We run drone-building courses and a practice fleet, fly the aircraft hard and pay for every repair ourselves.
We need a bare frame for a four-rotor aircraft, to which we add motors, boards and battery.

1. We will take 400 frames a year. The price should be in the middle of the market, and damaged pieces must be replaceable singly.
2. The rotors sit on a 450 mm diagonal and carry 10-inch (254 mm) propellers, with at least 50 mm between neighbouring discs.
3. Motors are 22xx size, with M3 holes on 16 x 19 mm or on circles of 16 to 25 mm. We must be able to change one without dismantling its mounting. Each mounting must bear 30 N of thrust and 1 N m of twist about the line to the centre.
4. Boards use M3 on 30.5 and 45 mm squares. The power board stands 20 mm high and the flight controller 25 mm. A satellite receiver goes on top. Learners do the wiring, so surfaces under boards must not conduct.
5. The battery is up to 45 mm wide and 55 mm high, on 20 to 25 mm straps. Its 16 x 8.2 mm plug must reach the power board.
6. Battery and payload weigh 0.95 kg, the whole aircraft 1.9 kg. Allow for 3 g in pull-outs and landings.
7. A camera 100 mm deep hangs underneath. On the ground the aircraft needs a stance of at least 190 x 230 mm.
8. The frame weighs at most 550 g and fits 420 x 420 x 280 mm without propellers. For carriage it comes apart with one hand tool into pieces under 320 mm, and the motors must come back upright.
9. It flies outdoors and lands on wet grass. Vibration must not loosen it.

The maker should be a light-engineering firm with general machining, sheet, plastics and printing work, and outside suppliers for castings, mouldings, finishing and hardware.

## Design

**What the frame has to carry**

- Motor: 30 N at 225 mm from the centre, and 1 N m of roll on the arm.
- Tray: 3 x 9.81 x 0.95 = 28 N.
- Skid: 3 x 9.81 x 1.9 / 2 = 28 N. I put it all on one half of the skid, 75 mm from the leg.

**Decisions**

1. **Tubes for arms, not flat sheet.** A flat arm 30 mm wide and 4 mm thick has 120 mm² of section and a second moment of 160 mm⁴. A 16 mm tube with a 1 mm wall has 47 mm² and 1,318 mm⁴. It is lighter, eight times as stiff, and carries the motor wires inside.

2. **Phenolic laminate for plates and tubes.** Carbon-epoxy is about ten times as stiff, but it conducts and costs more. Laminate insulates the board seats and routs without tooling. At the collar's mouth 30 N x 117.5 mm makes 3.5 N m, or 21 MPa. At the locating hole, even if the collar gave no support before it, the stress is 4,050 N mm / 122 mm³ = 33 MPa. The laminate bears about 100 MPa, but the hole's notch effect and fatigue are still to be worked out. The price is flex: at 7 GPa, 12 N lifts a motor 0.7 mm. The sizes also suit carbon-epoxy stock, but this frame has none, so the product's name doesn't say "carbon".

3. **Two plates 24 mm apart as the body.** The arm's moment at its root screws is 30 x 146.5 = 4.4 N m. Across the gap this becomes a push and pull of 183 N in the plates. Two M3 screws share it, so the 1.5 mm upper plate sees 183 / (2 x 3 x 1.5) = 20 MPa of bearing. A moulded hub would need a large tool for only 400 a year. The lower plate also carries legs and tray, and is 2 mm thick.

4. **Arms that pull out.** Bonded arms would make every crash a body repair, and hinges add parts that the brief does not need. Each arm slides 30.5 mm into a milled 6061-T6 root clamp, whose flange also spaces the plates. A cross slit frees a jaw for the pinch screw. I estimate 3 N m of grip against the 1 N m needed, still to be tested. An M3 locating screw enters a 3.1 mm hole in the tube. It brings the motor back upright and keeps the arm if the pinch screw loosens.

5. **A motor box that stays shut.** Two pairs of saddles grip the tube between a motor plate and a box plate. A split of 0.8 mm stays open, so the four M2.5 screws squeeze the tube and not the plastic faces. Grip is about 4 N m by estimate, and a peg in each saddle backs it. Eight slots from radius 8 to 12.5 mm take the motor patterns. The 16 mm pair of motor screws is driven through ports and 7 mm holes across the tube, the 19 mm pair through side slots. Screws on a circle do not all line up with these openings, and the box would have to be opened. Such a motor is therefore screwed first to an adapter plate, 32 mm across and 5 mm thick, with four slots for circles of 16 to 25 mm and 3 mm grooves for the screw heads. Four M3 x 6 screws on 16 x 19 mm then hold the adapter through the shut box, and end 1 mm short of the motor. A 16 x 19 mm motor goes on without it, which saves 9 g an arm.

6. **Two legs from the body, not four under the motors.** A 10 N scrape on a foot 200 mm below an arm would roll it with 2 N m, twice the motor's own demand. Upright legs at 51 mm from the centre would stand only 102 mm apart. Leaning them 18° over 187 mm brings the skids to 218 mm.

7. **Leg and skid sizes.** The landing load bends the leg with 2.5 N m at the socket's mouth: 2,485 / 123 = 20 MPa in the 14 mm tube. It twists it with 28 x 0.075 x sin 18° = 0.65 N m; the socket holds about 2 N m by estimate. The 8 mm skid is solid rod and sees 28 x 56 / 49.3 = 32 MPa beside the tee. With the load at a sleeve's outer end it reaches 28 x 112 / 49.3 = 64 MPa. A tube with a 1 mm wall would reach 28 x 112 / 33.9 = 93 MPa there, which leaves almost no margin, and a skid that snaps can tip the aircraft onto turning propellers. The solid rod costs some 20 g a frame. Moulded keys in the tee stop the skid swivelling on the leg.

8. **Battery below, receiver above.** The tray hangs on 68 mm posts with 50 mm clear between them, so the pack slides in from the end. The lower plate has 49 x 9 mm windows for the plug. The deck stands 30 mm above the upper plate, and its corners lie 66 mm from the centre, inside the 98 mm where the propellers pass.

**Wires**

Motor wires run through the arm and a 13 mm hole in the root clamp to the power board between the plates. Ports in both plates lead on to the other boards.

**How the pieces are made**

- Plates, tray, deck: drilled and routed sheet, with no tooling.
- Tubes: sawn from ground tube, then chamfered. Arm holes are drilled in one jig so they lie in one plane; legs are notched.
- Skids: sawn from ground laminate rod, then chamfered.
- Root clamps, leg sockets and adapter plates: milled 6061-T6, anodised against wet.
- Posts: turned 6061-T6, tapped M3 at both ends.
- Saddles (6,400 a year) and tees (800): moulded PA6-GF30, with draft. The tee needs slides for its bores.
- Skid caps: moulded TPE. Sleeves: cut foam tube.
- Bought: 126 stainless screws and nuts. Screws in aluminium have a locking patch; the rest have nylon-insert nuts.

**Putting it together, on its back**

1. Pass the leg sockets through the lower plate from its inner face; screw from outside. Add tray posts, root clamps and body posts.
2. Screw the deck posts to the upper plate, close the body, fit the deck.
3. Screw an adapter plate to each motor plate; it comes off later to take its motor, and stays off for 16 x 19 mm. Build each motor box round its tube. Tighten the four screws evenly with a torque driver, to 0.1 N m beyond the drag of their lock nuts.
4. Push each arm to its shoulder, turn it until its hole shows in the sight hole, fit the locating screw, then pinch.
5. Slide the skid into the tee, seat the leg on the keys, tighten, and stretch on sleeves and caps.
6. Push the legs home, set the skids parallel, pinch. Fit the tray last.

For service, 4 mm holes in the upper plate let a key reach the tray-post screws with the body closed.

**Check against the brief**

1. Single spares: met; everything is screwed, clamped or stretched on. Price: not costed; it needs quotes for 400 frames a year and a comparison with the market. Maker: met, with machining and sheet work in the firm and mouldings, finishing and hardware from outside.
2. Diagonal 450 mm: met. Disc gap 318 - 254 = 64 mm, at least 50 asked: met.
3. Motor patterns, on slots from radius 8 to 12.5 mm: met. Changing a motor with its box shut: met for 16 x 19 mm, and for the circles with the adapter plate, which comes off with the motor. Thrust: 33 MPa at the arm's locating hole, but the whole load path is to be tested. Twist: to be tested.
4. Board patterns, 24 mm and 30 mm of height for boards of 20 and 25 mm, receiver deck: met. Insulating seats: met, though posts and clamps near them are metal.
5. Battery room 50 x 66 mm under the screw heads for 45 x 55 mm, 49 x 9 mm windows for the 16 x 8.2 mm plug: met. Straps of 20 to 25 mm fit the slots, but a 45 mm pack leaves them only 1.1 mm of slot on each side: to be tested, and if they jam, the tray's outer slots must reach further out.
6. Pull-out on the tray: 41 MPa at its cross slot, to be tested. Landing: missed, because a side load can turn a leg, as said below. Straight down the skid reaches 64 MPa with the load at a sleeve's outer end: to be tested.
7. Camera room 114 mm for 100: met. Stance 218 x 262 mm over the sleeves for 190 x 230: met.
8. Mass about 540 g as modelled, with solid skids and adapters, an estimate. That leaves only some 10 g for the legs' locating screws and any heavier keys: to be estimated again with them and weighed. Envelope 375 x 375 x 247 mm within 420 x 420 x 280: met. Longest packed piece 288 mm, under 320, and one 2 mm key frees arms and legs: met. The motor wires need plugs, which must be parted first. Upright motors: met by the locating screws and pegs, within their 0.1 mm play.
9. Wet and vibration: to be tested. The laminate arms' flex matters most here: their natural frequency with motors on must be worked out against the rotors' speed.

Not acceptable yet: the legs are held by friction, so about 14 N sideways on a skid's tip (2 N m / 0.143 m) can turn one, and the aircraft can tip. If the socket grips harder, I estimate that the leg's notch yields from 21 N, and the solid skid reaches 100 MPa at 100 x 49.3 / 123.5 = 40 N. Before release each leg needs a locating screw like the arms'; it, the notch and the keys must be sized for the side load of a 3 g landing, still to be worked out. The model doesn't have these changes yet: it lacks the legs' locating screws, and its notches and keys are not yet sized for that load.

Also open: nothing stops the motor-box screws, so they need a torque driver, and a repair without one can crush the arm tube. The saddles' 0.8 mm split must be resized so that their faces meet before that happens.

design.py (build123d, millimetres) builds the pieces and their assembly, and ends with product, the parts list, where each made piece names the folder of its shop programs. Its other words: bodies: what moves as one, the first standing still; joins: how the copies of a body hold; joints: a tree, each at 0 in the pose drawn; order: each copy with the way it comes from, and how far; show: about six seconds of the product at work; part_of: the larger machine; carries: the load of its use; yearly: how many are made in a year; spec: the ratings, loads, sizes and flows of such a product; tools: tool points with their payload.

FILE: design.py
"""Ten-inch quadcopter frame, sold bare: the buyer adds motors, boards and battery.

It lies on its back, on the top deck. Upper and lower mean the flying position.
"""
import math

from build123d import *


CARBON_STOCK = "3K twill carbon-epoxy"
LAMINATE = "phenolic laminate"
ALUMINIUM = "aluminium 6061-T6"
NYLON = "PA6-GF30"

# Layout
MOTOR_RADIUS = 225
ARM_ANGLES = (225, 315, 45, 135)
LEG_ANGLES = (0, 180)
LEG_X, LEG_TILT, LEG_REACH = 51, 18, 187  # foot on the lower plate, lean, foot to skid axis
SHEET, THICK_SHEET = 1.5, 2  # the lower plate, the tray and the motor plates are the thick ones
BODY_GAP, TRAY_GAP, DECK_GAP = 24, 68, 30

# Screw holes
M3, M3_PITCH, M3_DRILL, M3_CLEAR, M3_FREE = 3, 0.5, 2.5, 3.2, 3.4
M25, M25_PITCH, M25_CLEAR = 2.5, 0.45, 2.7
M2, M2_PITCH, M2_CLEAR = 2, 0.4, 2.3
TAP_DEPTH, TAP_DRILL_DEPTH, DRILL_POINT = 8, 11, 118  # blind M3 holes
LEAD_IN, EDGE_BREAK = 0.5, 0.3
MOULD_DRAFT = 0.6  # on saddles, head pockets and nut pockets
PIN_HOLE_D = 3.1  # in the arm tube, for the locating screw and the saddles' pegs

# Tubes and skid rods, ground just under their trade sizes; arms and legs slide in H7 seats
ARM_SEAT_D, LEG_SEAT_D, SKID_SIZE, TUBE_PLAY = 16, 14, 8, 0.05
ARM_D, LEG_D, SKID_D = ARM_SEAT_D - TUBE_PLAY, LEG_SEAT_D - TUBE_PLAY, SKID_SIZE - TUBE_PLAY
SEAT_LEDGE = 1.5  # the shoulder that a tube stops on; wires pass inside it
TUBE_WALL = 1
SKID_L = 285

# Centre plates
BODY_W, CORNER_RADIUS, BODY_FILLET = 135, 82.5, 4
ROOT_SCREW_RADIUS, POST_RADIUS, ROOT_SCREW_Y = 78.5, 56.5, 12
PORT_D, PORT_RADIUS = 15, 70.5
HUB_D, PETAL_RADII, PETAL_WEB, PETAL_FILLET = 14, (9, 17.5), 4, 1.5
STACK_SMALL, STACK_SLOT = 30.5, (38, 45)  # flight controller standards: M3 on squares of 30.5 and 45
STRAP_W, SIDE_STRAP_X, SIDE_STRAP_L, END_STRAP_Y, END_STRAP_L = 3, 22.5, 25, 44, 40
WINDOW_L, WINDOW_W, WINDOW_Y, WINDOW_FILLET = 49, 9, 54, 1.5  # an XT60 plug, 16 x 8.2, passes
TIE_HOLE_X = 28.5
AERIAL_HOLE_D, AERIAL_HOLE_PITCH = 4, (123, 12)
DRIVER_HOLE_D = 4
LEG_OPENING_D, LEG_OPENING_FILLET = 25.5, 2  # a leg socket's collar and its blend stand in it
RIB_OPENING_W, RIB_OPENING_L = 15, 16.5  # its keyway, for the socket's rib

# Battery tray and top deck
TRAY_W, TRAY_L, TRAY_FILLET, TRAY_PITCH = 64, 87, 7, (55, 70)
TRAY_SLOTS, TRAY_SLOT_PITCH, TRAY_SLOT_W, TRAY_SLOT_L, TRAY_SLOT_Y = 5, 10.8, 4, 31, 21.5
TRAY_CROSS_W, TRAY_CROSS_L = 2.4, 46
TRAY_TIE_PITCH = (TRAY_PITCH[0], 59)  # a tie hole beside each post
DECK_W, DECK_FILLET, DECK_PITCH = 47, 3, (40, 116)
DECK_L = 125
DECK_SLOT_PITCH, DECK_SLOT_L, DECK_PORT_D = (34, 56), 22, 12
POST_D = 5

# Root clamp: x runs along the arm from the back of the flange
ROOT_RADIUS, ROOT_L = 75, 32.5
FLANGE_T, FLANGE_W, FLANGE_FILLET = 7, 30, 2.5
COLLAR_D, LIP_D, LIP_L = 20, 21, 4
ROOT_SHOULDER = 2
PINCH_OFFSET, LUG_W, LUG_T, LUG_BLEND, SPOT_D = 12.5, 8, 10, 12.5, 6
LUG_X = ROOT_L - LIP_L - LUG_W / 2
SLIT_W, SAW_D, SAW_REACH, SAW_END_X = 1, 40, 3, 32.5  # the slit ends in the saw's arc
ROOT_JAW_X = LUG_X - LUG_W / 2  # a cross slit behind the threaded lug frees a jaw from the stiff collar
ROOT_JAW_SAW = (20, -75)  # where the saw's centre stops: distance from the axis, and angle from the lug
PIN_HOLE_X, PIN_SPOT_D, PIN_SPOT_DEPTH = 15, 6, 0.6
KEEL_W = 7  # opposite the sight hole, a keel as high as the flange takes the locating screw's thread

# Motor box: x runs along the arm from the motor axis
BOX_W, BOX_L, BOX_SIDE_L, BOX_FILLET, BOX_PITCH, BOX_GAP = 27, 53, 49, 2, (43, 21.5), 22
BOX_HOLE_D, BOX_PORT_D, BOX_PORT_X = 6, 9, 11
BOX_SLOT_L, BOX_SLOT_W, BOX_SLOT_Y = 24, 3.5, 10
MOTOR_SEAT_D, MOTOR_SEAT_BLEND, MOTOR_HOLE_D = 37, 4, 10
MOTOR_SLOTS, MOTOR_SLOT_RADII = 8, (8, 12.5)  # 22xx motor standard: M3 on 16 x 19, and circles of 16 to 25
ADAPTER_D, ADAPTER_T, ADAPTER_GROOVE_W, ADAPTER_GROOVE_DEPTH = 32, 5, 6.2, 3  # for motors with their holes on a circle
ADAPTER_SCREWS = [(-8, 0), (8, 0), (0, -9.5), (0, 9.5)]  # 16 x 19, within reach while the box is shut
NOSE_X, NOSE_SIDE_X, NOSE_SLOT_X, NOSE_SLOT_L, NOSE_SLOT_W = 31, 27, 26.5, 18, 4.5
SADDLE_T, SADDLE_FILLET = 5, 1.5
SADDLE_SPLIT = 0.8  # stays open between a pair of saddles, so that the screws' whole pull squeezes the tube
PEG_D, PEG_L = 3, 1.5  # each saddle's peg stands in the tube and keeps the motor upright
SADDLE_CORE_D, SADDLE_CORE_Y, SADDLE_CORE_DEPTH = 2.4, 6.8, 4  # coring
ARM_OVERHANG = 2  # the tube's cut end lies beyond the outer saddles
# A motor goes on with its 16 mm pair of screws along the arm. These are put in and driven through the box plate's ports and
# two holes across the tube, the 19 mm pair through the side slots, so the box stays shut.
ACCESS_D, ACCESS_X = 7, 8.5
ARM_MOTOR_Z = MOTOR_RADIUS - ROOT_RADIUS - ROOT_SHOULDER  # the motor's axis, from the tube's inner end
ARM_L = ARM_MOTOR_Z + (BOX_PITCH[0] + SADDLE_T) / 2 + ARM_OVERHANG

# Leg socket: z runs along the leg from the outer face of the lower plate; the foot lies on its inner face
FOOT_PITCH = 24
FOOT_W, FOOT_T, FOOT_FILLET, FOOT_BLEND = 31, 4, 3.5, 2
SOCKET_D, SOCKET_H, SOCKET_PINCH_Y, SOCKET_PINCH_Z = 20, 16, 11.5, 12.5
RIB_END, RIB_BLEND = 15, 3.5  # the pinch lug runs down to the foot as a rib
SOCKET_DEPTH = 2 * LEG_SEAT_D
SOCKET_SHOULDER = SOCKET_H - SOCKET_DEPTH
CUP_X, CUP_H = -2.5, 9  # the seat ends in a cup under the foot, between the plates
JAW_Z = 6  # two slits meet at this height and free a jaw above the stiff foot
JAW_SAW_END, MOUTH_SAW_END_Y = (-19.7, -2), -11  # where the saw's centre stops, across and along the leg

# Tee: the skid runs along y, the leg along -z
TEE_L, TEE_BARREL_D, TEE_STEM_D, TEE_STEM_L, TEE_NECK_Z, TEE_NECK_D = 38, 11.5, 17.5, 24.5, 9.5, 10.5
TEE_SHOULDER, TEE_CORE_D, TEE_CORE_Z = 11, 9.5, 5.6
TEE_SLIT_MOUTH, TEE_SLIT_ROOT = (TEE_L, 1.5), (26, 1)  # length and width of the slit
TEE_RING_L, TEE_RING_D = 5, SKID_D + 0.15  # the barrel's ends stay closed and take a knock on the skid
SKID_SEAT_D = SKID_SIZE  # the skid slides in by hand while the screws are slack
TEE_SEAT_D = LEG_D + 0.3  # the screws close this play and so pinch the skid first; the lugs' tips then meet and bear any excess
NOTCH_W, NOTCH_DEPTH = 4, 5  # two keys in the tee stand in these notches of the leg, so the skid cannot swivel
KEY_X, KEY_H, KEY_PLAY = 5.3, 4.5, 0.1
TEE_LUG_Y, TEE_LUG_Z, TEE_LUG_T, TEE_BOSS_D, TEE_DRAFT = 11.5, 18, 10, 7.2, 1.5
TEE_NECK_SCREW_Z, NECK_SEAT, HEAD_POCKET_D, TEE_BLEND, TEE_FILLET = 7.5, 7, 5.4, 2, 0.8
NUT_POCKET_AF, NUT_POCKET_DEPTH = 4.2, 2
LUG_SEAT = TEE_LUG_T / 2 - NUT_POCKET_DEPTH
LEG_L = LEG_REACH - SOCKET_SHOULDER - TEE_SHOULDER

# Foam sleeves and caps
FOAM_D, FOAM_BANDS, FOAM_PITCH, GROOVE_W, GROOVE_DEPTH = 17, 8, 14, 3, 1
FOAM_BORE = 7  # stretched over the skid
FOAM_L = FOAM_BANDS * FOAM_PITCH
CAP_D, CAP_END, CAP_FILLET = 10, 1.5, 0.8
CAP_BORE = 7.6  # stretched over the skid
CAP_BEAD_BORE, CAP_BEAD_R, CAP_BEAD_Z = 7.3, 0.6, (4, 8)  # two rings that grip the skid
CAP_L = SKID_L / 2 + CAP_END - TEE_L / 2 - FOAM_L

# Bought screws and nuts; a head is its diameter, height and key
# Tightening, beyond what a lock nut or patch takes: M3 to 0.6 N m; on nylon, M2.5 and M2 to 0.1 N m, evenly in turn.
BUTTON_HEADS = {M3: (5.7, 1.65, 2)}
CAP_HEADS = {M25: (4.5, 2.5, 2), M2: (3.8, 2, 1.5)}
PLATE_SCREW_L, FOOT_SCREW_L, PINCH_SCREW_L, LOCATING_SCREW_L, BOX_SCREW_L, LUG_SCREW_L, NECK_SCREW_L = 8, 6, 10, 6, 30, 12, 18
ADAPTER_SCREW_L = 6  # ends 1 mm short of the motor
WASHER_D, WASHER_T = 5, 0.3  # ISO 7089 M2, captive on the tee's screws
NUTS = {M25: (5, 2.3, 3.5), M2: (4, 2, 2.8)}  # nylon-insert nuts: across flats, hexagon's height, whole height; two pitches of each screw stand out

# Heights above the floor
DECK_Z = BUTTON_HEADS[M3][1]
UPPER_Z = DECK_Z + SHEET + DECK_GAP
ARM_Z = UPPER_Z + SHEET + BODY_GAP / 2
LOWER_Z = ARM_Z + BODY_GAP / 2
BELLY_Z = LOWER_Z + THICK_SHEET
TRAY_Z = BELLY_Z + TRAY_GAP

FROM_BASE = (Align.CENTER, Align.CENTER, Align.MIN)


def corners(pitch_x, pitch_y):
    """The four corners of a centred hole pattern."""
    return [(i * pitch_x / 2, j * pitch_y / 2) for i, j in ((-1, -1), (1, -1), (1, 1), (-1, 1))]


def turned(x, y, angle):
    """The point x, y turned about the origin."""
    a = math.radians(angle)
    return (x * math.cos(a) - y * math.sin(a), x * math.sin(a) + y * math.cos(a))


def arm_pairs(radius):
    """Two points astride each arm, at that radius."""
    return [turned(radius, side * ROOT_SCREW_Y, angle) for angle in ARM_ANGLES for side in (-1, 1)]


ROOT_SCREWS = arm_pairs(ROOT_SCREW_RADIUS)
BODY_POSTS = arm_pairs(POST_RADIUS)
TRAY_POSTS = corners(*TRAY_PITCH)
DECK_POSTS = corners(*DECK_PITCH)
FOOT_HOLES = corners(FOOT_PITCH, FOOT_PITCH)
FOOT_SCREWS = [turned(LEG_X + x, y, angle) for angle in LEG_ANGLES for x, y in FOOT_HOLES]
BOX_SCREWS = corners(*BOX_PITCH)
TEE_LUGS = [(side * TEE_LUG_Y, -TEE_LUG_Z) for side in (-1, 1)]
FOOT_TOP = Plane.XY.rotated((0, -LEG_TILT, 0)).offset(-THICK_SHEET)
ARM_HOLES = [(PIN_HOLE_X - ROOT_SHOULDER, PIN_HOLE_D),  # across the arm tube: place and diameter
             *[(ARM_MOTOR_Z + side * x, d) for side in (-1, 1) for x, d in ((BOX_PITCH[0] / 2, PIN_HOLE_D), (ACCESS_X, ACCESS_D))]]
KEEL_ANGLE = math.degrees(math.atan(KEEL_W / BODY_GAP) + math.acos(COLLAR_D / math.hypot(KEEL_W, BODY_GAP)))  # where its flanks leave the collar


# ---------------------------------------------------------------- plates

def centre_plate_sketch():
    """What both centre plates share: outline, arm screws, wire ports, strap slots and board patterns."""
    with BuildSketch() as petals:
        Circle(PETAL_RADII[1])
        Circle(PETAL_RADII[0], mode=Mode.SUBTRACT)
        for angle in (0, 90):
            Rectangle(BODY_W, PETAL_WEB, rotation=angle, mode=Mode.SUBTRACT)
        fillet(petals.vertices(), PETAL_FILLET)
    with BuildSketch() as plate:
        Rectangle(BODY_W, BODY_W)
        Rectangle(2 * CORNER_RADIUS, 2 * CORNER_RADIUS, rotation=45, mode=Mode.INTERSECT)
        fillet(plate.vertices(), BODY_FILLET)
        Circle(HUB_D / 2, mode=Mode.SUBTRACT)
        add(petals.sketch, mode=Mode.SUBTRACT)
        with PolarLocations(PORT_RADIUS, 4, 45):
            Circle(PORT_D / 2, mode=Mode.SUBTRACT)
        near, far = (side / math.sqrt(2) for side in STACK_SLOT)
        with PolarLocations((near + far) / 2, 4, 45):
            SlotCenterToCenter(far - near, M3_CLEAR, mode=Mode.SUBTRACT)
        with PolarLocations(SIDE_STRAP_X, 2):
            SlotOverall(SIDE_STRAP_L, STRAP_W, rotation=90, mode=Mode.SUBTRACT)
        with PolarLocations(END_STRAP_Y, 2, 90):
            SlotOverall(END_STRAP_L, STRAP_W, rotation=90, mode=Mode.SUBTRACT)
        with Locations(*ROOT_SCREWS, *BODY_POSTS, *corners(STACK_SMALL, STACK_SMALL)):
            Circle(M3_CLEAR / 2, mode=Mode.SUBTRACT)
    return plate.sketch


def leg_opening():
    """A keyhole for a leg socket's collar and rib."""
    with BuildSketch() as opening:
        Circle(LEG_OPENING_D / 2)
        Rectangle(RIB_OPENING_W, RIB_OPENING_L, align=(Align.CENTER, Align.MAX))
        fillet([v for v in opening.vertices() if abs(abs(v.X) - RIB_OPENING_W / 2) < 0.01], LEG_OPENING_FILLET)
    return opening.sketch


def make_lower_plate():
    opening = leg_opening()
    with BuildPart() as plate:
        with BuildSketch():
            add(centre_plate_sketch())
            with PolarLocations(LEG_X, len(LEG_ANGLES)):
                add(opening, mode=Mode.SUBTRACT)
            with GridLocations(0, 2 * WINDOW_Y, 1, 2):  # windows for the battery lead
                RectangleRounded(WINDOW_L, WINDOW_W, WINDOW_FILLET, mode=Mode.SUBTRACT)
            with Locations(*FOOT_SCREWS, *TRAY_POSTS, (-TIE_HOLE_X, 0), (TIE_HOLE_X, 0)):
                Circle(M3_CLEAR / 2, mode=Mode.SUBTRACT)
        extrude(amount=THICK_SHEET)
    return plate.part


def make_upper_plate():
    with BuildPart() as plate:
        with BuildSketch():
            add(centre_plate_sketch())  # its middle repeats the lower plate's
            with Locations(*DECK_POSTS):
                Circle(M3_CLEAR / 2, mode=Mode.SUBTRACT)
            with Locations(*corners(*AERIAL_HOLE_PITCH)):
                Circle(AERIAL_HOLE_D / 2, mode=Mode.SUBTRACT)
            with Locations(*TRAY_POSTS):  # a driver reaches these screws with the body closed
                Circle(DRIVER_HOLE_D / 2, mode=Mode.SUBTRACT)
        extrude(amount=SHEET)
    return plate.part


def make_battery_tray():
    with BuildPart() as tray:
        with BuildSketch():
            RectangleRounded(TRAY_W, TRAY_L, TRAY_FILLET)
            with GridLocations(TRAY_SLOT_PITCH, 2 * TRAY_SLOT_Y, TRAY_SLOTS, 2):
                SlotOverall(TRAY_SLOT_L, TRAY_SLOT_W, rotation=90, mode=Mode.SUBTRACT)
            SlotOverall(TRAY_CROSS_L, TRAY_CROSS_W, mode=Mode.SUBTRACT)
            with Locations(*TRAY_POSTS, *corners(*TRAY_TIE_PITCH)):
                Circle(M3_CLEAR / 2, mode=Mode.SUBTRACT)
        extrude(amount=THICK_SHEET)
    return tray.part


def make_top_deck():
    with BuildPart() as deck:
        with BuildSketch():
            RectangleRounded(DECK_W, DECK_L, DECK_FILLET)
            with Locations(*corners(*DECK_SLOT_PITCH)):  # strap slots and lead port for the receivers
                SlotOverall(DECK_SLOT_L, STRAP_W, rotation=90, mode=Mode.SUBTRACT)
            Circle(DECK_PORT_D / 2, mode=Mode.SUBTRACT)
            with Locations(*DECK_POSTS):
                Circle(M3_CLEAR / 2, mode=Mode.SUBTRACT)
        extrude(amount=SHEET)
    return deck.part


def box_outline(side_x, tip_x):
    """Straight sides and bowed ends; the outer end has its corners at side_x and its crown at tip_x."""
    back, half = -BOX_SIDE_L / 2, BOX_W / 2
    with BuildSketch() as outline:
        with BuildLine():
            Line((back, -half), (side_x, -half))
            ThreePointArc((side_x, -half), (tip_x, 0), (side_x, half))
            Line((side_x, half), (back, half))
            ThreePointArc((back, half), (-BOX_L / 2, 0), (back, -half))
        make_face()
        fillet(outline.vertices(), BOX_FILLET)
        with Locations(*BOX_SCREWS):
            Circle(M25_CLEAR / 2, mode=Mode.SUBTRACT)
    return outline.sketch


def make_box_plate():
    with BuildPart() as plate:
        with BuildSketch():
            add(box_outline(BOX_SIDE_L / 2, BOX_L / 2))
            Circle(BOX_HOLE_D / 2, mode=Mode.SUBTRACT)
            with GridLocations(2 * BOX_PORT_X, 0, 2, 1):
                Circle(BOX_PORT_D / 2, mode=Mode.SUBTRACT)
            with GridLocations(0, 2 * BOX_SLOT_Y, 1, 2):
                SlotOverall(BOX_SLOT_L, BOX_SLOT_W, mode=Mode.SUBTRACT)
        extrude(amount=SHEET)
    return plate.part


def make_motor_plate():
    near, far = MOTOR_SLOT_RADII
    with BuildPart() as plate:
        with BuildSketch() as outline:
            add(box_outline(NOSE_SIDE_X, NOSE_X))
            Circle(MOTOR_SEAT_D / 2)
            fillet([v for v in outline.vertices() if abs(abs(v.Y) - BOX_W / 2) < 0.01 and abs(v.X) < MOTOR_SEAT_D / 2], MOTOR_SEAT_BLEND)
            Circle(MOTOR_HOLE_D / 2, mode=Mode.SUBTRACT)
            with PolarLocations((near + far) / 2, MOTOR_SLOTS):
                SlotCenterToCenter(far - near, M3_CLEAR, mode=Mode.SUBTRACT)
            with Locations((NOSE_SLOT_X, 0)):
                RectangleRounded(NOSE_SLOT_W, NOSE_SLOT_L, BOX_FILLET, mode=Mode.SUBTRACT)
        extrude(amount=THICK_SHEET)
    return plate.part


def make_adapter_plate():
    """The motor lies on the face at z = 0, the motor plate on the grooved face."""
    near, far = MOTOR_SLOT_RADII
    with BuildPart() as plate:
        with BuildSketch():
            Circle(ADAPTER_D / 2)
            Circle(MOTOR_HOLE_D / 2, mode=Mode.SUBTRACT)
            with PolarLocations((near + far) / 2, 4, 45):
                SlotCenterToCenter(far - near, M3_CLEAR, mode=Mode.SUBTRACT)
            with Locations(*ADAPTER_SCREWS):  # tapped M3
                Circle(M3 / 2, mode=Mode.SUBTRACT)
        extrude(amount=ADAPTER_T)
        with BuildSketch(Plane.XY.offset(ADAPTER_T)):  # grooves for the heads of the motor's screws
            for angle in (45, 135):
                Rectangle(2 * ADAPTER_D, ADAPTER_GROOVE_W, rotation=angle)
        extrude(amount=-ADAPTER_GROOVE_DEPTH, mode=Mode.SUBTRACT)
    return plate.part


# ---------------------------------------------------------------- tubes and posts

def tube(diameter, length, wired=False):
    """Chamfered outside to enter its seats, and inside too where wires leave it."""
    with BuildPart() as cut:
        with BuildSketch():
            Circle(diameter / 2)
            Circle(diameter / 2 - TUBE_WALL, mode=Mode.SUBTRACT)
        extrude(amount=length)
        inner, outer = cut.edges().filter_by(GeomType.CIRCLE).group_by(SortBy.RADIUS)
        chamfer(outer + inner if wired else outer, EDGE_BREAK)
    return cut.part


def make_arm_tube():
    """The inner end lies at z = 0; the motor's axis runs along x."""
    blank = tube(ARM_D, ARM_L, wired=True)
    with BuildPart() as arm:
        add(blank)
        with BuildSketch(Plane.YZ):
            for z, diameter in ARM_HOLES:
                with Locations((0, z)):
                    Circle(diameter / 2)
        extrude(amount=ARM_D, both=True, mode=Mode.SUBTRACT)
    return arm.part


def make_leg_tube():
    """Notched at the outer end for the tee's keys."""
    blank = tube(LEG_D, LEG_L)
    with BuildPart() as leg:
        add(blank)
        with BuildSketch(Plane.YZ):
            with Locations((0, LEG_L)):
                SlotOverall(2 * NOTCH_DEPTH, NOTCH_W, rotation=90)
        extrude(amount=LEG_D, both=True, mode=Mode.SUBTRACT)
    return leg.part


def make_skid_rod():
    """Solid: a tube would have almost no margin in a hard landing."""
    with BuildPart() as rod:
        Cylinder(SKID_D / 2, SKID_L, align=FROM_BASE)
        chamfer(rod.edges().filter_by(GeomType.CIRCLE), EDGE_BREAK)
    return rod.part


def tapped_hole():
    """The room of a blind M3 hole that goes down from the origin, with countersink and drill point."""
    point = M3_DRILL / 2 / math.tan(math.radians(DRILL_POINT / 2))
    with BuildPart() as hole:
        with BuildSketch(Plane.XZ):
            Polygon((0, 0), (0, -TAP_DRILL_DEPTH - point), (M3_DRILL / 2, -TAP_DRILL_DEPTH), (M3_DRILL / 2, -TAP_DEPTH),
                    (M3 / 2, -TAP_DEPTH), (M3 / 2, (M3 - M3_CLEAR) / 2), (M3_CLEAR / 2, 0), align=None)
        revolve(axis=Axis.Z)
    return hole.part


def post(length):
    """A round spacer, tapped M3 at both ends."""
    hole = tapped_hole()
    with BuildPart() as spacer:
        Cylinder(POST_D / 2, length, align=FROM_BASE)
        chamfer(spacer.edges().filter_by(GeomType.CIRCLE), EDGE_BREAK)
        with Locations(Pos(0, 0, length), Rot(180, 0, 0)):
            add(hole, mode=Mode.SUBTRACT)
    return spacer.part


def make_body_post():
    return post(BODY_GAP)


def make_tray_post():
    return post(TRAY_GAP)


def make_deck_post():
    return post(DECK_GAP)


# ---------------------------------------------------------------- clamps

def collar_section(diameter, lug_end, blend):
    """A collar with a lug toward +x, blended into it."""
    with BuildSketch() as section:
        Circle(diameter / 2)
        Rectangle(lug_end, LUG_T, align=(Align.MIN, Align.CENTER))
        fillet([v for v in section.vertices() if 0 < v.X < diameter / 2 and abs(abs(v.Y) - LUG_T / 2) < 0.01], blend)
    return section.sketch


def tube_seat(diameter, depth):
    """The room of a tube's seat that goes down from the origin: lead-in, bore, shoulder, and the way on through."""
    r, through = diameter / 2, 2 * depth
    with BuildPart() as seat:
        with BuildSketch(Plane.XZ):
            Polygon((0, 0), (0, -through), (r - SEAT_LEDGE, -through), (r - SEAT_LEDGE, -depth), (r, -depth), (r, -LEAD_IN), (r + LEAD_IN, 0), align=None)
        revolve(axis=Axis.Z)
    return seat.part


def pinch_hole():
    """The room of a pinch screw that comes from +z: spot face, free hole down to the slit, thread beyond it."""
    with BuildPart() as hole:
        Cylinder(M3 / 2, COLLAR_D)
        Cylinder(M3_FREE / 2, LUG_T / 2, align=FROM_BASE)
        with Locations((0, 0, LUG_T / 2)):
            Cylinder(SPOT_D / 2, LUG_T / 2, align=FROM_BASE)
    return hole.part


def make_root_clamp():
    section = collar_section(COLLAR_D, PINCH_OFFSET + LUG_W / 2, LUG_BLEND)
    seat, pinch, tapped = tube_seat(ARM_SEAT_D, ROOT_L - ROOT_SHOULDER), pinch_hole(), tapped_hole()
    with BuildPart() as clamp:
        with BuildSketch(Plane.YZ.offset(LUG_X)):  # lug
            add(section)
        extrude(amount=LUG_W / 2, both=True)
        with BuildSketch():  # its round end
            with Locations((LUG_X, 0)):
                SlotCenterToCenter(2 * PINCH_OFFSET, LUG_W, rotation=90)
        extrude(amount=BODY_GAP, both=True, mode=Mode.INTERSECT)
        with BuildSketch(Plane.YZ.offset(FLANGE_T)):  # collar
            Circle(COLLAR_D / 2)
        extrude(amount=ROOT_L - FLANGE_T)
        with BuildSketch(Plane.YZ.offset(FLANGE_T)):  # keel
            Polygon(turned(0, -COLLAR_D / 2, -KEEL_ANGLE), (-KEEL_W / 2, -BODY_GAP / 2), (KEEL_W / 2, -BODY_GAP / 2), turned(0, -COLLAR_D / 2, KEEL_ANGLE), align=None)
        extrude(amount=ROOT_JAW_X - FLANGE_T)
        with BuildSketch(Plane.YZ.offset(ROOT_L)):  # lip
            Circle(LIP_D / 2)
        extrude(amount=-LIP_L)
        chamfer(clamp.edges().group_by(Axis.X)[-1], EDGE_BREAK)
        with BuildSketch():  # flange, which also spaces the plates
            RectangleRounded(FLANGE_T, FLANGE_W, FLANGE_FILLET, align=(Align.MIN, Align.CENTER))
        extrude(amount=BODY_GAP / 2, both=True)
        with Locations(Plane.YZ.offset(ROOT_L)):
            add(seat, mode=Mode.SUBTRACT)
        with Locations((LUG_X, PINCH_OFFSET)):
            add(pinch, mode=Mode.SUBTRACT)
        with BuildSketch():  # slit
            with Locations((SAW_END_X + SAW_D / 2, SAW_REACH + SAW_D / 2)):
                SlotCenterToCenter(SAW_D, SAW_D)
        extrude(amount=SLIT_W / 2, both=True, mode=Mode.SUBTRACT)
        with BuildSketch(Plane.YZ.offset(ROOT_JAW_X)):  # cross slit
            with Locations(turned(ROOT_JAW_SAW[0], 0, ROOT_JAW_SAW[1])):
                Circle(SAW_D / 2)
        extrude(amount=-SLIT_W, mode=Mode.SUBTRACT)
        with Locations(Rot(0, 0, 0), Rot(180, 0, 0)):
            with Locations(*[(ROOT_SCREW_RADIUS - ROOT_RADIUS, side * ROOT_SCREW_Y, BODY_GAP / 2) for side in (-1, 1)]):
                add(tapped, mode=Mode.SUBTRACT)
        with Locations((PIN_HOLE_X, 0, -BODY_GAP / 2)):  # tapped M3 for the locating screw
            Cylinder(M3 / 2, BODY_GAP / 2, align=FROM_BASE, mode=Mode.SUBTRACT)
            Cone(M3_CLEAR / 2, 0, M3_CLEAR / 2, align=FROM_BASE, mode=Mode.SUBTRACT)
        with Locations((PIN_HOLE_X, 0, 0)):  # sight hole: the tube's hole shows in it when the arm is home and level
            Cylinder(M3_DRILL / 2, COLLAR_D, align=FROM_BASE, mode=Mode.SUBTRACT)
        with Locations((PIN_HOLE_X, 0, COLLAR_D / 2 - PIN_SPOT_DEPTH)):
            Cylinder(PIN_SPOT_D / 2, COLLAR_D, align=FROM_BASE, mode=Mode.SUBTRACT)
    return clamp.part


def make_leg_socket():
    section = collar_section(SOCKET_D, RIB_END, RIB_BLEND).rotate(Axis.Z, -90)
    seat, pinch = tube_seat(LEG_SEAT_D, SOCKET_DEPTH), pinch_hole()
    sole = FOOT_TOP.offset(-FOOT_T)
    with BuildPart() as socket:
        with BuildSketch(Plane.XY.offset(SOCKET_H)):  # collar and rib
            add(section)
        extrude(amount=-2 * SOCKET_H)
        split(bisect_by=FOOT_TOP)
        fillet(socket.edges().filter_by(Axis.X).group_by(Axis.Y)[0].sort_by(Axis.Z)[-1], RIB_END - SOCKET_PINCH_Y)
        with BuildSketch(sole):  # foot, oversize until its blend is in
            Rectangle(2 * FOOT_W, 2 * FOOT_W)
        extrude(amount=FOOT_T)
        fillet(socket.faces().filter_by(FOOT_TOP).sort_by(Axis.Z)[-1].inner_wires()[0].edges(), FOOT_BLEND)
        with BuildSketch(sole):
            Rectangle(3 * FOOT_W, 3 * FOOT_W)
            RectangleRounded(FOOT_W, FOOT_W, FOOT_FILLET, mode=Mode.SUBTRACT)
        extrude(amount=FOOT_T + 2 * FOOT_BLEND, mode=Mode.SUBTRACT)
        with BuildSketch(sole):  # cup
            with Locations((CUP_X, 0)):
                Circle(SOCKET_D / 2)
        extrude(amount=-CUP_H)
        with BuildSketch(sole):  # tapped M3
            with Locations(*FOOT_HOLES):
                Circle(M3 / 2)
        extrude(amount=FOOT_T + FOOT_BLEND, mode=Mode.SUBTRACT)
        with Locations((0, 0, SOCKET_H)):
            add(seat, mode=Mode.SUBTRACT)
        with Locations(Location((0, -SOCKET_PINCH_Y, SOCKET_PINCH_Z), (0, -90, 0))):
            add(pinch, mode=Mode.SUBTRACT)
        with BuildSketch(Plane.YZ):  # slit down from the mouth
            with Locations((MOUTH_SAW_END_Y - SAW_D / 2, JAW_Z + SAW_D / 2)):
                SlotCenterToCenter(SAW_D, SAW_D)
        extrude(amount=SLIT_W / 2, both=True, mode=Mode.SUBTRACT)
        with BuildSketch(Plane.XY.offset(JAW_Z)):  # cross slit under the inboard jaw; a landing loads the other side
            with Locations((JAW_SAW_END[0], JAW_SAW_END[1] - SAW_D / 2)):
                SlotCenterToCenter(SAW_D, SAW_D, rotation=90)
        extrude(amount=SLIT_W, mode=Mode.SUBTRACT)
    return socket.part


def make_saddle():
    """Half of a tube clamp; the tube runs along x, the plate lies on top."""
    top = Plane.XY.offset(BOX_GAP / 2)
    with BuildPart() as saddle:
        with BuildSketch(top):
            RectangleRounded(SADDLE_T, BOX_W, SADDLE_FILLET)
        extrude(amount=-(BOX_GAP - SADDLE_SPLIT) / 2, taper=MOULD_DRAFT)
        Cylinder(ARM_D / 2, 2 * SADDLE_T, rotation=(0, 90, 0), mode=Mode.SUBTRACT)
        with BuildSketch(Plane.XY.offset(ARM_D / 2)):  # peg
            Circle(PEG_D / 2)
        extrude(amount=-PEG_L, taper=MOULD_DRAFT)
        chamfer(saddle.faces().filter_by(Plane.XY).sort_by_distance((0, 0, 0))[0].edges(), EDGE_BREAK)
        with BuildSketch():
            with GridLocations(0, BOX_PITCH[1], 1, 2):
                Circle(M25_CLEAR / 2)
        extrude(amount=BOX_GAP / 2, taper=-MOULD_DRAFT, mode=Mode.SUBTRACT)
        with BuildSketch(top):
            with GridLocations(0, 2 * SADDLE_CORE_Y, 1, 2):
                Circle(SADDLE_CORE_D / 2)
        extrude(amount=-SADDLE_CORE_DEPTH, taper=2 * MOULD_DRAFT, mode=Mode.SUBTRACT)
    return saddle.part


def tee_stem_room():
    """The leg's seat in the tee, less its two keys, and the coring above it."""
    r = TEE_SEAT_D / 2
    with BuildPart() as room:
        with BuildSketch(Plane.XZ) as section:
            Polygon((0, -TEE_STEM_L), (r + LEAD_IN, -TEE_STEM_L), (r, LEAD_IN - TEE_STEM_L), (r, -TEE_SHOULDER), (TEE_CORE_D / 2, -TEE_SHOULDER),
                    (TEE_CORE_D / 2 - EDGE_BREAK, -TEE_CORE_Z), (0, -TEE_CORE_Z), align=None)
            fillet(section.vertices().group_by(Axis.Y)[-2].sort_by(Axis.X)[-1], EDGE_BREAK)
            fillet(section.vertices().group_by(Axis.Y)[-1].sort_by(Axis.X)[-1], TEE_FILLET)
        revolve(axis=Axis.Z)
        for side in (-1, 1):
            with BuildSketch(Plane.YZ.offset(side * KEY_X)):
                with Locations((0, -TEE_SHOULDER)):
                    SlotOverall(2 * KEY_H, NOTCH_W - KEY_PLAY, rotation=90)
            extrude(amount=side * r, mode=Mode.SUBTRACT)
    return room.part


def tee_skid_room():
    """The skid's seat in the tee, with a ring and a lead-in at each end."""
    seat, ring, end = SKID_SEAT_D / 2, TEE_RING_D / 2, TEE_L / 2
    half = [(seat, end - TEE_RING_L - 2 * LEAD_IN), (ring, end - TEE_RING_L), (ring, end - LEAD_IN), (ring + LEAD_IN, end), (0, end)]
    with BuildPart() as room:
        with BuildSketch():
            Polygon(*[(r, -y) for r, y in reversed(half)], *half, align=None)
        revolve(axis=Axis.Y)
    return room.part


def tee_slit_room():
    """The slit, from the leg's mouth up to the skid's axis."""
    with BuildPart() as room:
        for z, size in ((-TEE_STEM_L, TEE_SLIT_MOUTH), (0, TEE_SLIT_ROOT)):
            with BuildSketch(Plane.XY.offset(z)):
                SlotOverall(*size, rotation=90)
        loft(ruled=True)
    return room.part


def on_stem(edge):
    return all(abs(math.hypot((edge @ t).X, (edge @ t).Y) - TEE_STEM_D / 2) < 0.01 for t in (0, 0.5, 1))


def make_tee():
    """Slit from the leg's mouth to the skid's bore; screw heads lie toward -x, nuts toward +x."""
    rooms = [tee_stem_room(), tee_skid_room(), tee_slit_room()]
    neck = (0, -TEE_NECK_SCREW_Z)
    with BuildPart() as tee:
        Cylinder(TEE_BARREL_D / 2, TEE_L, rotation=(90, 0, 0))
        with BuildSketch(Plane.XZ):  # stem
            Polygon((0, 0), (0, -TEE_STEM_L), (TEE_STEM_D / 2, -TEE_STEM_L), (TEE_STEM_D / 2, -TEE_NECK_Z), (TEE_NECK_D / 2, 0), align=None)
        revolve(axis=Axis.Z)
        fillet([e for e in tee.edges() if e.geom_type == GeomType.BSPLINE], TEE_BLEND)
        with BuildSketch(Plane.YZ):  # lugs
            with Locations((0, -TEE_LUG_Z)):
                SlotCenterToCenter(2 * TEE_LUG_Y, TEE_BOSS_D)
        extrude(amount=TEE_LUG_T / 2, both=True, taper=TEE_DRAFT)
        fillet([e for e in tee.edges() if on_stem(e) and abs(e.center().Z + TEE_LUG_Z) < TEE_BOSS_D / 2 + 0.01 and abs(e.center().Y) > TEE_LUG_T / 2], TEE_BLEND)
        with BuildSketch(Plane.YZ):  # boss of the neck screw's nut
            with Locations(neck):
                Circle(TEE_BOSS_D / 2)
        extrude(amount=NECK_SEAT + NUT_POCKET_DEPTH, taper=TEE_DRAFT)
        add(rooms, mode=Mode.SUBTRACT)
        with BuildSketch(Plane.YZ):
            with Locations(*TEE_LUGS, neck):
                Circle(M2_CLEAR / 2)
        extrude(amount=TEE_STEM_D, both=True, mode=Mode.SUBTRACT)
        for seat, spots in ((LUG_SEAT, TEE_LUGS), (NECK_SEAT, [neck])):  # nut pockets
            with BuildSketch(Plane.YZ.offset(seat)):
                with Locations(*spots):
                    RegularPolygon(NUT_POCKET_AF / 2, 6, major_radius=False, rotation=30)
            extrude(amount=TEE_STEM_D, taper=-MOULD_DRAFT, mode=Mode.SUBTRACT)
        with BuildSketch(Plane.YZ.offset(-NECK_SEAT)):
            with Locations(neck):
                Circle(HEAD_POCKET_D / 2)
        extrude(amount=-TEE_STEM_D, taper=-MOULD_DRAFT, mode=Mode.SUBTRACT)
    return tee.part


# ---------------------------------------------------------------- soft pieces

def make_foam_sleeve():
    with BuildPart() as sleeve:
        with BuildSketch(Plane.XZ) as section:
            with Locations((FOAM_BORE / 2, 0)):
                Rectangle((FOAM_D - FOAM_BORE) / 2, FOAM_L, align=(Align.MIN, Align.MIN))
            with Locations(*[(FOAM_D / 2, k * FOAM_PITCH) for k in range(1, FOAM_BANDS)]):
                Rectangle(2 * GROOVE_DEPTH, GROOVE_W, mode=Mode.SUBTRACT)
        revolve(axis=Axis.Z)
    return sleeve.part


def make_skid_cap():
    """Open at z = 0."""
    with BuildPart() as cap:
        Cylinder(CAP_D / 2, CAP_L, align=FROM_BASE)
        fillet(cap.edges().sort_by(Axis.Z)[-1], CAP_FILLET)
        Cylinder(CAP_BORE / 2, CAP_L - CAP_END, align=FROM_BASE, mode=Mode.SUBTRACT)
        chamfer(cap.edges().group_by(Axis.Z)[0].sort_by(SortBy.RADIUS)[0], EDGE_BREAK)
        with Locations(*[(0, 0, z) for z in CAP_BEAD_Z]):
            Torus(CAP_BEAD_BORE / 2 + CAP_BEAD_R, CAP_BEAD_R)
    return cap.part


# ---------------------------------------------------------------- bought pieces

def make_button_screw(d, length):
    head_d, head_h, key = BUTTON_HEADS[d]
    with BuildPart() as screw:
        with BuildSketch(Plane.XZ):
            with BuildLine():
                Polyline((0.7 * key, head_h), (0, head_h), (0, -length), (0.4 * d, -length), (d / 2, 0.1 * d - length), (d / 2, 0), (head_d / 2, 0), (head_d / 2, 0.15 * head_h))
                RadiusArc((head_d / 2, 0.15 * head_h), (0.7 * key, head_h), -0.6 * head_d)
            make_face()
        revolve(axis=Axis.Z)
        with BuildSketch(Plane.XY.offset(head_h)):
            RegularPolygon(key / 2, 6, major_radius=False)
        extrude(amount=-0.65 * head_h, mode=Mode.SUBTRACT)
    return screw.part


def make_cap_screw(d, length):
    head_d, head_h, key = CAP_HEADS[d]
    with BuildPart() as screw:
        Cylinder(head_d / 2, head_h, align=FROM_BASE)
        with BuildSketch():
            Circle(d / 2)
        extrude(amount=-length)
        ends = screw.edges().sort_by(Axis.Z)
        chamfer([ends[0], ends[-1]], 0.1 * d)
        with BuildSketch(Plane.XY.offset(head_h)):
            RegularPolygon(key / 2, 6, major_radius=False)
        extrude(amount=-0.55 * head_h, mode=Mode.SUBTRACT)
    return screw.part


def make_washer_screw(length):
    """An M2 cap screw with its captive washer, which bears at z = 0."""
    plain = make_cap_screw(M2, length)
    with BuildPart() as screw:
        Cylinder(WASHER_D / 2, WASHER_T, align=FROM_BASE)
        with Locations((0, 0, WASHER_T)):
            add(plain)
    return screw.part


def make_nut(d):
    """What stands above the hexagon is a nylon insert's collar."""
    flats, hexagon, height = NUTS[d]
    with BuildPart() as nut:
        with BuildSketch():
            RegularPolygon(flats / 2, 6, major_radius=False)
        extrude(amount=hexagon)
        Cylinder(0.46 * flats, height, align=FROM_BASE)
        Cylinder(d / 2, height, align=FROM_BASE, mode=Mode.SUBTRACT)
    return nut.part

# ---------------------------------------------------------------- places

FLIP = Rot(180, 0, 0)
TO_PLUS_X, TO_MINUS_X = Rot(0, 90, 0), Rot(0, -90, 0)  # where a piece's z then points
ARMS = [Pos(0, 0, ARM_Z) * Rot(0, 0, angle) for angle in ARM_ANGLES]
ROOTS = [arm * Pos(ROOT_RADIUS, 0, 0) for arm in ARMS]
BOXES = [arm * Pos(MOTOR_RADIUS, 0, 0) for arm in ARMS]
LEGS = [Rot(0, 0, angle) * Pos(LEG_X, 0, BELLY_Z) * Rot(0, LEG_TILT, 0) for angle in LEG_ANGLES]
TEES = [leg * Pos(0, 0, LEG_REACH) for leg in LEGS]
SKID_HALVES = [tee * Rot(way, 0, 0) for tee in TEES for way in (90, -90)]
ARM_PINCHES = [root * Pos(LUG_X, PINCH_OFFSET, LUG_T / 2) for root in ROOTS]
LEG_PINCHES = [leg * Pos(-LUG_T / 2, -SOCKET_PINCH_Y, SOCKET_PINCH_Z) * TO_MINUS_X for leg in LEGS]
PINCHES = ARM_PINCHES + LEG_PINCHES
LOCATORS = [root * Pos(PIN_HOLE_X, 0, -BODY_GAP / 2) * FLIP for root in ROOTS]
TEE_NUTS = [*[(LUG_SEAT, y, z) for y, z in TEE_LUGS], (NECK_SEAT, 0, -TEE_NECK_SCREW_Z)]

if __name__ == "__main__":
    root_clamp, leg_socket, saddle, tee_piece = make_root_clamp(), make_leg_socket(), make_saddle(), make_tee()
    body_post, tray_post, deck_post = make_body_post(), make_tray_post(), make_deck_post()
    arm_tube, leg_tube, skid_rod = make_arm_tube(), make_leg_tube(), make_skid_rod()
    motor_plate, box_plate, foam_sleeve, skid_cap = make_motor_plate(), make_box_plate(), make_foam_sleeve(), make_skid_cap()
    plate_screw, foot_screw = make_button_screw(M3, PLATE_SCREW_L), make_button_screw(M3, FOOT_SCREW_L)
    pinch_screw, box_screw = make_button_screw(M3, PINCH_SCREW_L), make_cap_screw(M25, BOX_SCREW_L)
    lug_screw, neck_screw = make_washer_screw(LUG_SCREW_L), make_washer_screw(NECK_SCREW_L)
    locating_screw, box_nut, tee_nut = make_button_screw(M3, LOCATING_SCREW_L), make_nut(M25), make_nut(M2)
    adapter_plate, adapter_screw = make_adapter_plate(), make_button_screw(M3, ADAPTER_SCREW_L)

    assembly = Compound(children=[
        Pos(0, 0, LOWER_Z) * make_lower_plate(),  # Lower plate-1
        Pos(0, 0, UPPER_Z) * make_upper_plate(),  # Upper plate-1
        Pos(0, 0, TRAY_Z) * make_battery_tray(),  # Battery tray-1
        Pos(0, 0, DECK_Z) * make_top_deck(),  # Top deck-1
        *[root * root_clamp for root in ROOTS],  # Root clamp
        *[leg * leg_socket for leg in LEGS],  # Leg socket
        *[Pos(x, y, UPPER_Z + SHEET) * body_post for x, y in BODY_POSTS],  # Body post
        *[Pos(x, y, BELLY_Z) * tray_post for x, y in TRAY_POSTS],  # Tray post
        *[Pos(x, y, DECK_Z + SHEET) * deck_post for x, y in DECK_POSTS],  # Deck post
        *[Pos(x, y, BELLY_Z) * plate_screw for x, y in ROOT_SCREWS + BODY_POSTS],  # Body screw
        *[Pos(x, y, UPPER_Z) * FLIP * plate_screw for x, y in ROOT_SCREWS + BODY_POSTS],  # Body screw
        *[Pos(x, y, BELLY_Z) * foot_screw for x, y in FOOT_SCREWS],  # Socket screw
        *[Pos(x, y, LOWER_Z) * FLIP * plate_screw for x, y in TRAY_POSTS],  # Post screw
        *[Pos(x, y, TRAY_Z + THICK_SHEET) * plate_screw for x, y in TRAY_POSTS],  # Post screw
        *[Pos(x, y, UPPER_Z + SHEET) * plate_screw for x, y in DECK_POSTS],  # Post screw
        *[Pos(x, y, DECK_Z) * FLIP * plate_screw for x, y in DECK_POSTS],  # Post screw
        *[place * pinch_screw for place in PINCHES],  # Pinch screw
        *[place * locating_screw for place in LOCATORS],  # Locating screw
        *[root * Pos(ROOT_SHOULDER, 0, 0) * TO_PLUS_X * arm_tube for root in ROOTS],  # Arm tube
        *[box * Pos(0, 0, -BOX_GAP / 2 - THICK_SHEET) * motor_plate for box in BOXES],  # Motor plate
        *[box * Pos(0, 0, -BOX_GAP / 2 - THICK_SHEET - ADAPTER_T) * adapter_plate for box in BOXES],  # Adapter plate
        *[box * Pos(x, y, -BOX_GAP / 2) * adapter_screw for box in BOXES for x, y in ADAPTER_SCREWS],  # Adapter screw
        *[box * Pos(0, 0, BOX_GAP / 2) * box_plate for box in BOXES],  # Box plate
        *[box * Rot(roll, 0, 0) * Pos(end * BOX_PITCH[0] / 2, 0, 0) * saddle for box in BOXES for roll in (180, 0) for end in (-1, 1)],  # Saddle
        *[box * Pos(x, y, BOX_GAP / 2 + SHEET) * box_screw for box in BOXES for x, y in BOX_SCREWS],  # Box screw
        *[box * Pos(x, y, -BOX_GAP / 2 - THICK_SHEET) * FLIP * box_nut for box in BOXES for x, y in BOX_SCREWS],  # Box nut
        *[leg * Pos(0, 0, SOCKET_SHOULDER) * leg_tube for leg in LEGS],  # Leg tube
        *[tee * tee_piece for tee in TEES],  # Tee
        *[tee * Rot(90, 0, 0) * Pos(0, 0, -SKID_L / 2) * skid_rod for tee in TEES],  # Skid rod
        *[half * Pos(0, 0, TEE_L / 2) * foam_sleeve for half in SKID_HALVES],  # Foam sleeve
        *[half * Pos(0, 0, TEE_L / 2 + FOAM_L) * skid_cap for half in SKID_HALVES],  # Skid cap
        *[tee * Pos(-TEE_LUG_T / 2, y, z) * TO_MINUS_X * lug_screw for tee in TEES for y, z in TEE_LUGS],  # Lug screw
        *[tee * Pos(-NECK_SEAT, 0, -TEE_NECK_SCREW_Z) * TO_MINUS_X * neck_screw for tee in TEES],  # Neck screw
        *[tee * Pos(spot) * TO_PLUS_X * tee_nut for tee in TEES for spot in TEE_NUTS],  # Tee nut
    ])


# ---------------------------------------------------------------- product

def copies(name, first, count=1):
    return [f"{name}-{k}" for k in range(first, first + count)]


def share(name, index, count=1):
    """The copies that belong to arm or leg number index, counted from 0."""
    return copies(name, index * count + 1, count)


def point(place, x=0, y=0, z=0):
    return list((place * Pos(x, y, z)).position)


def way(place, x=0, y=0, z=0):
    return list((place * Pos(x, y, z)).position - place.position)


def made(name, material, finish, threads=()):
    return {name: {"folder": name.lower().replace(" ", "_"), "material": material, "finish": finish, **({"threads": list(threads)} if threads else {})}}


def bought(standard):
    return {"bought": standard, "finish": "stainless steel"}


def lock_nut(d, pitch):
    flats, _, height = NUTS[d]
    return {**bought(f"nylon-insert lock nut M{d:g}, {flats:g} across flats, {height:g} high"), "material": "stainless steel 304",
            "threads": [{"male": False, "d": d, "pitch": pitch, "from": [0, 0, 0], "to": [0, 0, height]}]}


def washer_screw(length):
    return {**bought(f"socket cap screw M{M2}x{length} with captive washer {WASHER_D} x {WASHER_T}"), "material": "stainless steel 304",
            "threads": [{"male": True, "d": M2, "pitch": M2_PITCH, "from": [0, 0, 0], "to": [0, 0, WASHER_T - length]}]}


def arm_copies(k):
    return [c for name, n in (("Arm tube", 1), ("Motor plate", 1), ("Adapter plate", 1), ("Adapter screw", 4), ("Box plate", 1), ("Saddle", 4), ("Box screw", 4), ("Box nut", 4)) for c in share(name, k, n)]


def leg_copies(k):
    return [c for name, n in (("Leg tube", 1), ("Tee", 1), ("Skid rod", 1), ("Foam sleeve", 2), ("Skid cap", 2), ("Lug screw", 2),
                              ("Neck screw", 1), ("Tee nut", 3)) for c in share(name, k, n)]


UP, DOWN = [0, 0, 1], [0, 0, -1]


def put(names, direction, travel=20):
    return {"put": names, "from": direction, "travel": travel}


def arm_steps(k):
    saddles = share("Saddle", k, 4)
    return [
        {"group": f"arm {k + 1}", "steps": [
            {"put": share("Motor plate", k)},
            put(share("Adapter plate", k), DOWN),
            put(share("Adapter screw", k, 4), UP),
            put(saddles[:2], UP),
            put(share("Arm tube", k), UP),
            put(saddles[2:], UP),
            put(share("Box plate", k), UP),
            put(share("Box screw", k, 4), UP, 35),
            put(share("Box nut", k, 4), DOWN)]},
        put([f"@arm {k + 1}"], way(ARMS[k], x=1), 40),
        put(share("Locating screw", k), DOWN),
        put(share("Pinch screw", k), UP)]


def leg_steps(k):
    outward, inward, up_leg = way(LEGS[k], x=1), way(LEGS[k], x=-1), way(LEGS[k], z=1)
    ends = [(2 * k + j, way(SKID_HALVES[2 * k + j], z=1)) for j in (0, 1)]
    return [
        {"group": f"leg {k + 1}", "steps": [
            {"put": share("Tee", k)},
            put(share("Skid rod", k), ends[0][1], SKID_L),
            put(share("Leg tube", k), way(LEGS[k], z=-1), 25),
            put(share("Tee nut", k, 3), outward),
            put(share("Lug screw", k, 2) + share("Neck screw", k), inward),
            *[put(share("Foam sleeve", j), along, SKID_L / 2) for j, along in ends],
            *[put(share("Skid cap", j), along) for j, along in ends]]},
        put([f"@leg {k + 1}"], up_leg, 40),
        put(share("Pinch screw", len(ARMS) + k), inward)]


CARBON, ANODISED, MOULDED = "#1b1b1b plastic", "#25272a anodised", "#232426 plastic"
ARM_NAMES = [f"arm {k + 1}" for k in range(len(ARMS))]
LEG_NAMES = [f"leg {k + 1}" for k in range(len(LEGS))]
LIMB_NAMES = ARM_NAMES + LEG_NAMES
SLACKEN, WITHDRAW = 360, 1800  # one turn opens a collar; five draw a locating screw out of its tube, and it stays in its thread
CARRIED_KG, TAKE_OFF_KG = 0.95, 1.9
PROOF_THRUST, PROOF_TWIST = 30, 1  # N and N m at a motor seat; a motor of this class pulls 12 N
GRAVITY, HARD_G = 9.81, 3  # a pull-out or a hard landing


def screw_joint(name, body, place, length):
    return {"name": name, "type": "screw", "on": "body", "moves": body, "at": point(place), "axis": way(place, z=1),
            "pitch": M3_PITCH, "range": [0, 360 * length / M3_PITCH], "comes_out": True}


def tube_joint(name, at, axis, depth, collar, held):
    """With its screws slack, a tube turns in its collar and pulls out for packing."""
    after = {f"{name} pinch": SLACKEN, **({f"{name} lock": WITHDRAW} if name in ARM_NAMES else {})}
    return {"name": name, "type": "turn-slide", "on": "body", "moves": name, "at": at, "axis": axis, "range": {"slide": [0, depth], "turn": [-180, 180]},
            "after": after, "comes_out": True, "holds_by": [collar, held]}


# No drives, boards or cables: the frame is sold without them. Its joints are those that the builder
# sets by hand and locks with a pinch screw: the roll of each arm and the swivel of each leg.
# A locating screw finds each arm's level, and keeps the arm if its pinch screw works loose.
product = {
    "name": "Ten-inch quadcopter frame, 450 mm",
    "yearly": 400,
    "pieces": {
        **made("Lower plate", LAMINATE, CARBON),
        **made("Upper plate", LAMINATE, CARBON),
        **made("Battery tray", LAMINATE, CARBON),
        **made("Top deck", LAMINATE, CARBON),
        **made("Motor plate", LAMINATE, CARBON),
        **made("Box plate", LAMINATE, CARBON),
        **made("Arm tube", LAMINATE, CARBON),
        **made("Leg tube", LAMINATE, CARBON),
        **made("Skid rod", LAMINATE, CARBON),
        **made("Root clamp", ALUMINIUM, ANODISED),
        **made("Leg socket", ALUMINIUM, ANODISED),
        **made("Adapter plate", ALUMINIUM, ANODISED),
        **made("Body post", ALUMINIUM, ANODISED),
        **made("Tray post", ALUMINIUM, ANODISED),
        **made("Deck post", ALUMINIUM, ANODISED),
        **made("Saddle", NYLON, MOULDED),
        **made("Tee", NYLON, MOULDED),
        **made("Foam sleeve", "foam", "#262626 rubber"),
        **made("Skid cap", "TPE", "black plastic"),
        # The rotors shake every thread: screws in aluminium carry a nylon locking patch, the others have lock nuts.
        "Body screw": bought(f"ISO7380 M3x{PLATE_SCREW_L} pre-coated"),
        "Post screw": bought(f"ISO7380 M3x{PLATE_SCREW_L} pre-coated"),
        "Socket screw": bought(f"ISO7380 M3x{FOOT_SCREW_L} pre-coated"),
        "Pinch screw": bought(f"ISO7380 M3x{PINCH_SCREW_L} pre-coated"),
        "Locating screw": bought(f"ISO7380 M3x{LOCATING_SCREW_L} pre-coated"),
        "Adapter screw": bought(f"ISO7380 M3x{ADAPTER_SCREW_L} pre-coated"),
        "Box screw": bought(f"ISO4762 M2.5x{BOX_SCREW_L}"),
        "Box nut": lock_nut(M25, M25_PITCH),
        "Lug screw": washer_screw(LUG_SCREW_L),
        "Neck screw": washer_screw(NECK_SCREW_L),
        "Tee nut": lock_nut(M2, M2_PITCH),
    },
    "bodies": {
        "body": ["Lower plate-1"],
        **{name: arm_copies(k) for k, name in enumerate(ARM_NAMES)},
        **{name: leg_copies(k) for k, name in enumerate(LEG_NAMES)},
        **{f"{name} screw": share("Pinch screw", k) for k, name in enumerate(LIMB_NAMES)},
        **{f"{name} locator": share("Locating screw", k) for k, name in enumerate(ARM_NAMES)},
    },
    "joins": [
        *[[f"Tee-{k + 1}", f"{name}-{k + 1}", "clamp"] for k in range(len(LEGS)) for name in ("Leg tube", "Skid rod")],
        *[[c, f"Skid rod-{k + 1}", "press"] for k in range(len(LEGS)) for name in ("Foam sleeve", "Skid cap") for c in share(name, k, 2)],  # stretched on by hand
    ],
    "joints": [
        *[screw_joint(f"{name} pinch", f"{name} screw", place, PINCH_SCREW_L) for name, place in zip(LIMB_NAMES, PINCHES)],
        *[screw_joint(f"{name} lock", f"{name} locator", place, LOCATING_SCREW_L) for name, place in zip(ARM_NAMES, LOCATORS)],
        *[tube_joint(name, point(ROOTS[k], x=LUG_X), way(ARMS[k], x=1), ROOT_L - ROOT_SHOULDER, f"Root clamp-{k + 1}", f"Arm tube-{k + 1}")
          for k, name in enumerate(ARM_NAMES)],
        *[tube_joint(name, point(LEGS[k], z=SOCKET_PINCH_Z), way(LEGS[k], z=1), SOCKET_DEPTH, f"Leg socket-{k + 1}", f"Leg tube-{k + 1}")
          for k, name in enumerate(LEG_NAMES)],
    ],
    "order": [
        {"put": ["Lower plate-1"]},
        *[put(share("Leg socket", k), way(leg, z=-1), 30) for k, leg in enumerate(LEGS)],
        *[{"put": share("Socket screw", k, 4), "path": [[0, 0, FOOT_SCREW_L + 1], way(leg, z=30)]} for k, leg in enumerate(LEGS)],
        put(copies("Tray post", 1, 4), UP),
        put(copies("Post screw", 1, 4), DOWN),
        put(copies("Root clamp", 1, 4) + copies("Body post", 1, 8), DOWN),
        put(copies("Body screw", 1, 16), UP),
        {"group": "lid", "steps": [
            {"put": ["Upper plate-1"]},
            put(copies("Deck post", 1, 4), DOWN),
            put(copies("Post screw", 9, 4), UP)]},
        put(["@lid"], DOWN),
        put(copies("Body screw", 17, 16), DOWN),
        put(["Top deck-1"], DOWN),
        put(copies("Post screw", 13, 4), DOWN),
        *[step for k in range(len(ARMS)) for step in arm_steps(k)],
        *[step for k in range(len(LEGS)) for step in leg_steps(k)],
        put(["Battery tray-1"], UP),
        put(copies("Post screw", 5, 4), UP),
    ],
    "show": [
        {"move": {**{f"{name} pinch": SLACKEN for name in LIMB_NAMES}, **{f"{name} lock": WITHDRAW for name in ARM_NAMES}}, "seconds": 0.8},
        {"move": {**{f"{name}.slide": 20 for name in ARM_NAMES}, **{f"{name}.slide": 8 for name in LEG_NAMES}}, "seconds": 0.8},
        {"move": {**{f"{name}.turn": 90 for name in ARM_NAMES}, **{f"{name}.turn": 25 for name in LEG_NAMES}}, "seconds": 1.4},
        {"move": {f"{name}.turn": 0 for name in LIMB_NAMES}, "seconds": 1.4},
        {"move": {f"{name}.slide": 0 for name in LIMB_NAMES}, "seconds": 0.8},
        {"move": {f"{name} lock": 0 for name in ARM_NAMES}, "seconds": 0.5},
        {"move": {f"{name} pinch": 0 for name in LIMB_NAMES}, "seconds": 0.5},
    ],
    "part_of": "quadcopter",
    "tools": [{"on": "Battery tray-1", "at": [0, 0, TRAY_Z], "payload_kg": CARRIED_KG}],
    "carries": [{"on": ["Battery tray-1"], "newtons": GRAVITY * CARRIED_KG}],
    "spec": {
        "grams": 540,
        "mates": [["Upper plate-1", f"holes {STACK_SMALL}"], ["Upper plate-1", f"holes {STACK_SLOT[1]}"],
                  *[[plate, f"PCD {2 * MOTOR_SLOT_RADII[1]:g}"] for plate in copies("Adapter plate", 1, 4)]],
        "loads": [  # the arms are alike, and so are the legs; thrust and the ground both push toward -z
            {"on": "Motor plate-1", "newtons": PROOF_THRUST, "way": DOWN, "at": point(BOXES[0], z=-BOX_GAP / 2)},
            {"joint": "arm 1.turn", "newton_metres": PROOF_TWIST},
            {"on": "Battery tray-1", "newtons": HARD_G * GRAVITY * CARRIED_KG, "way": UP, "at": [0, 0, TRAY_Z]},
            {"on": "Skid rod-1", "newtons": HARD_G * GRAVITY * TAKE_OFF_KG / len(LEGS), "way": DOWN, "at": point(SKID_HALVES[0], z=(TEE_L + FOAM_L) / 2)},
        ],
    },
}
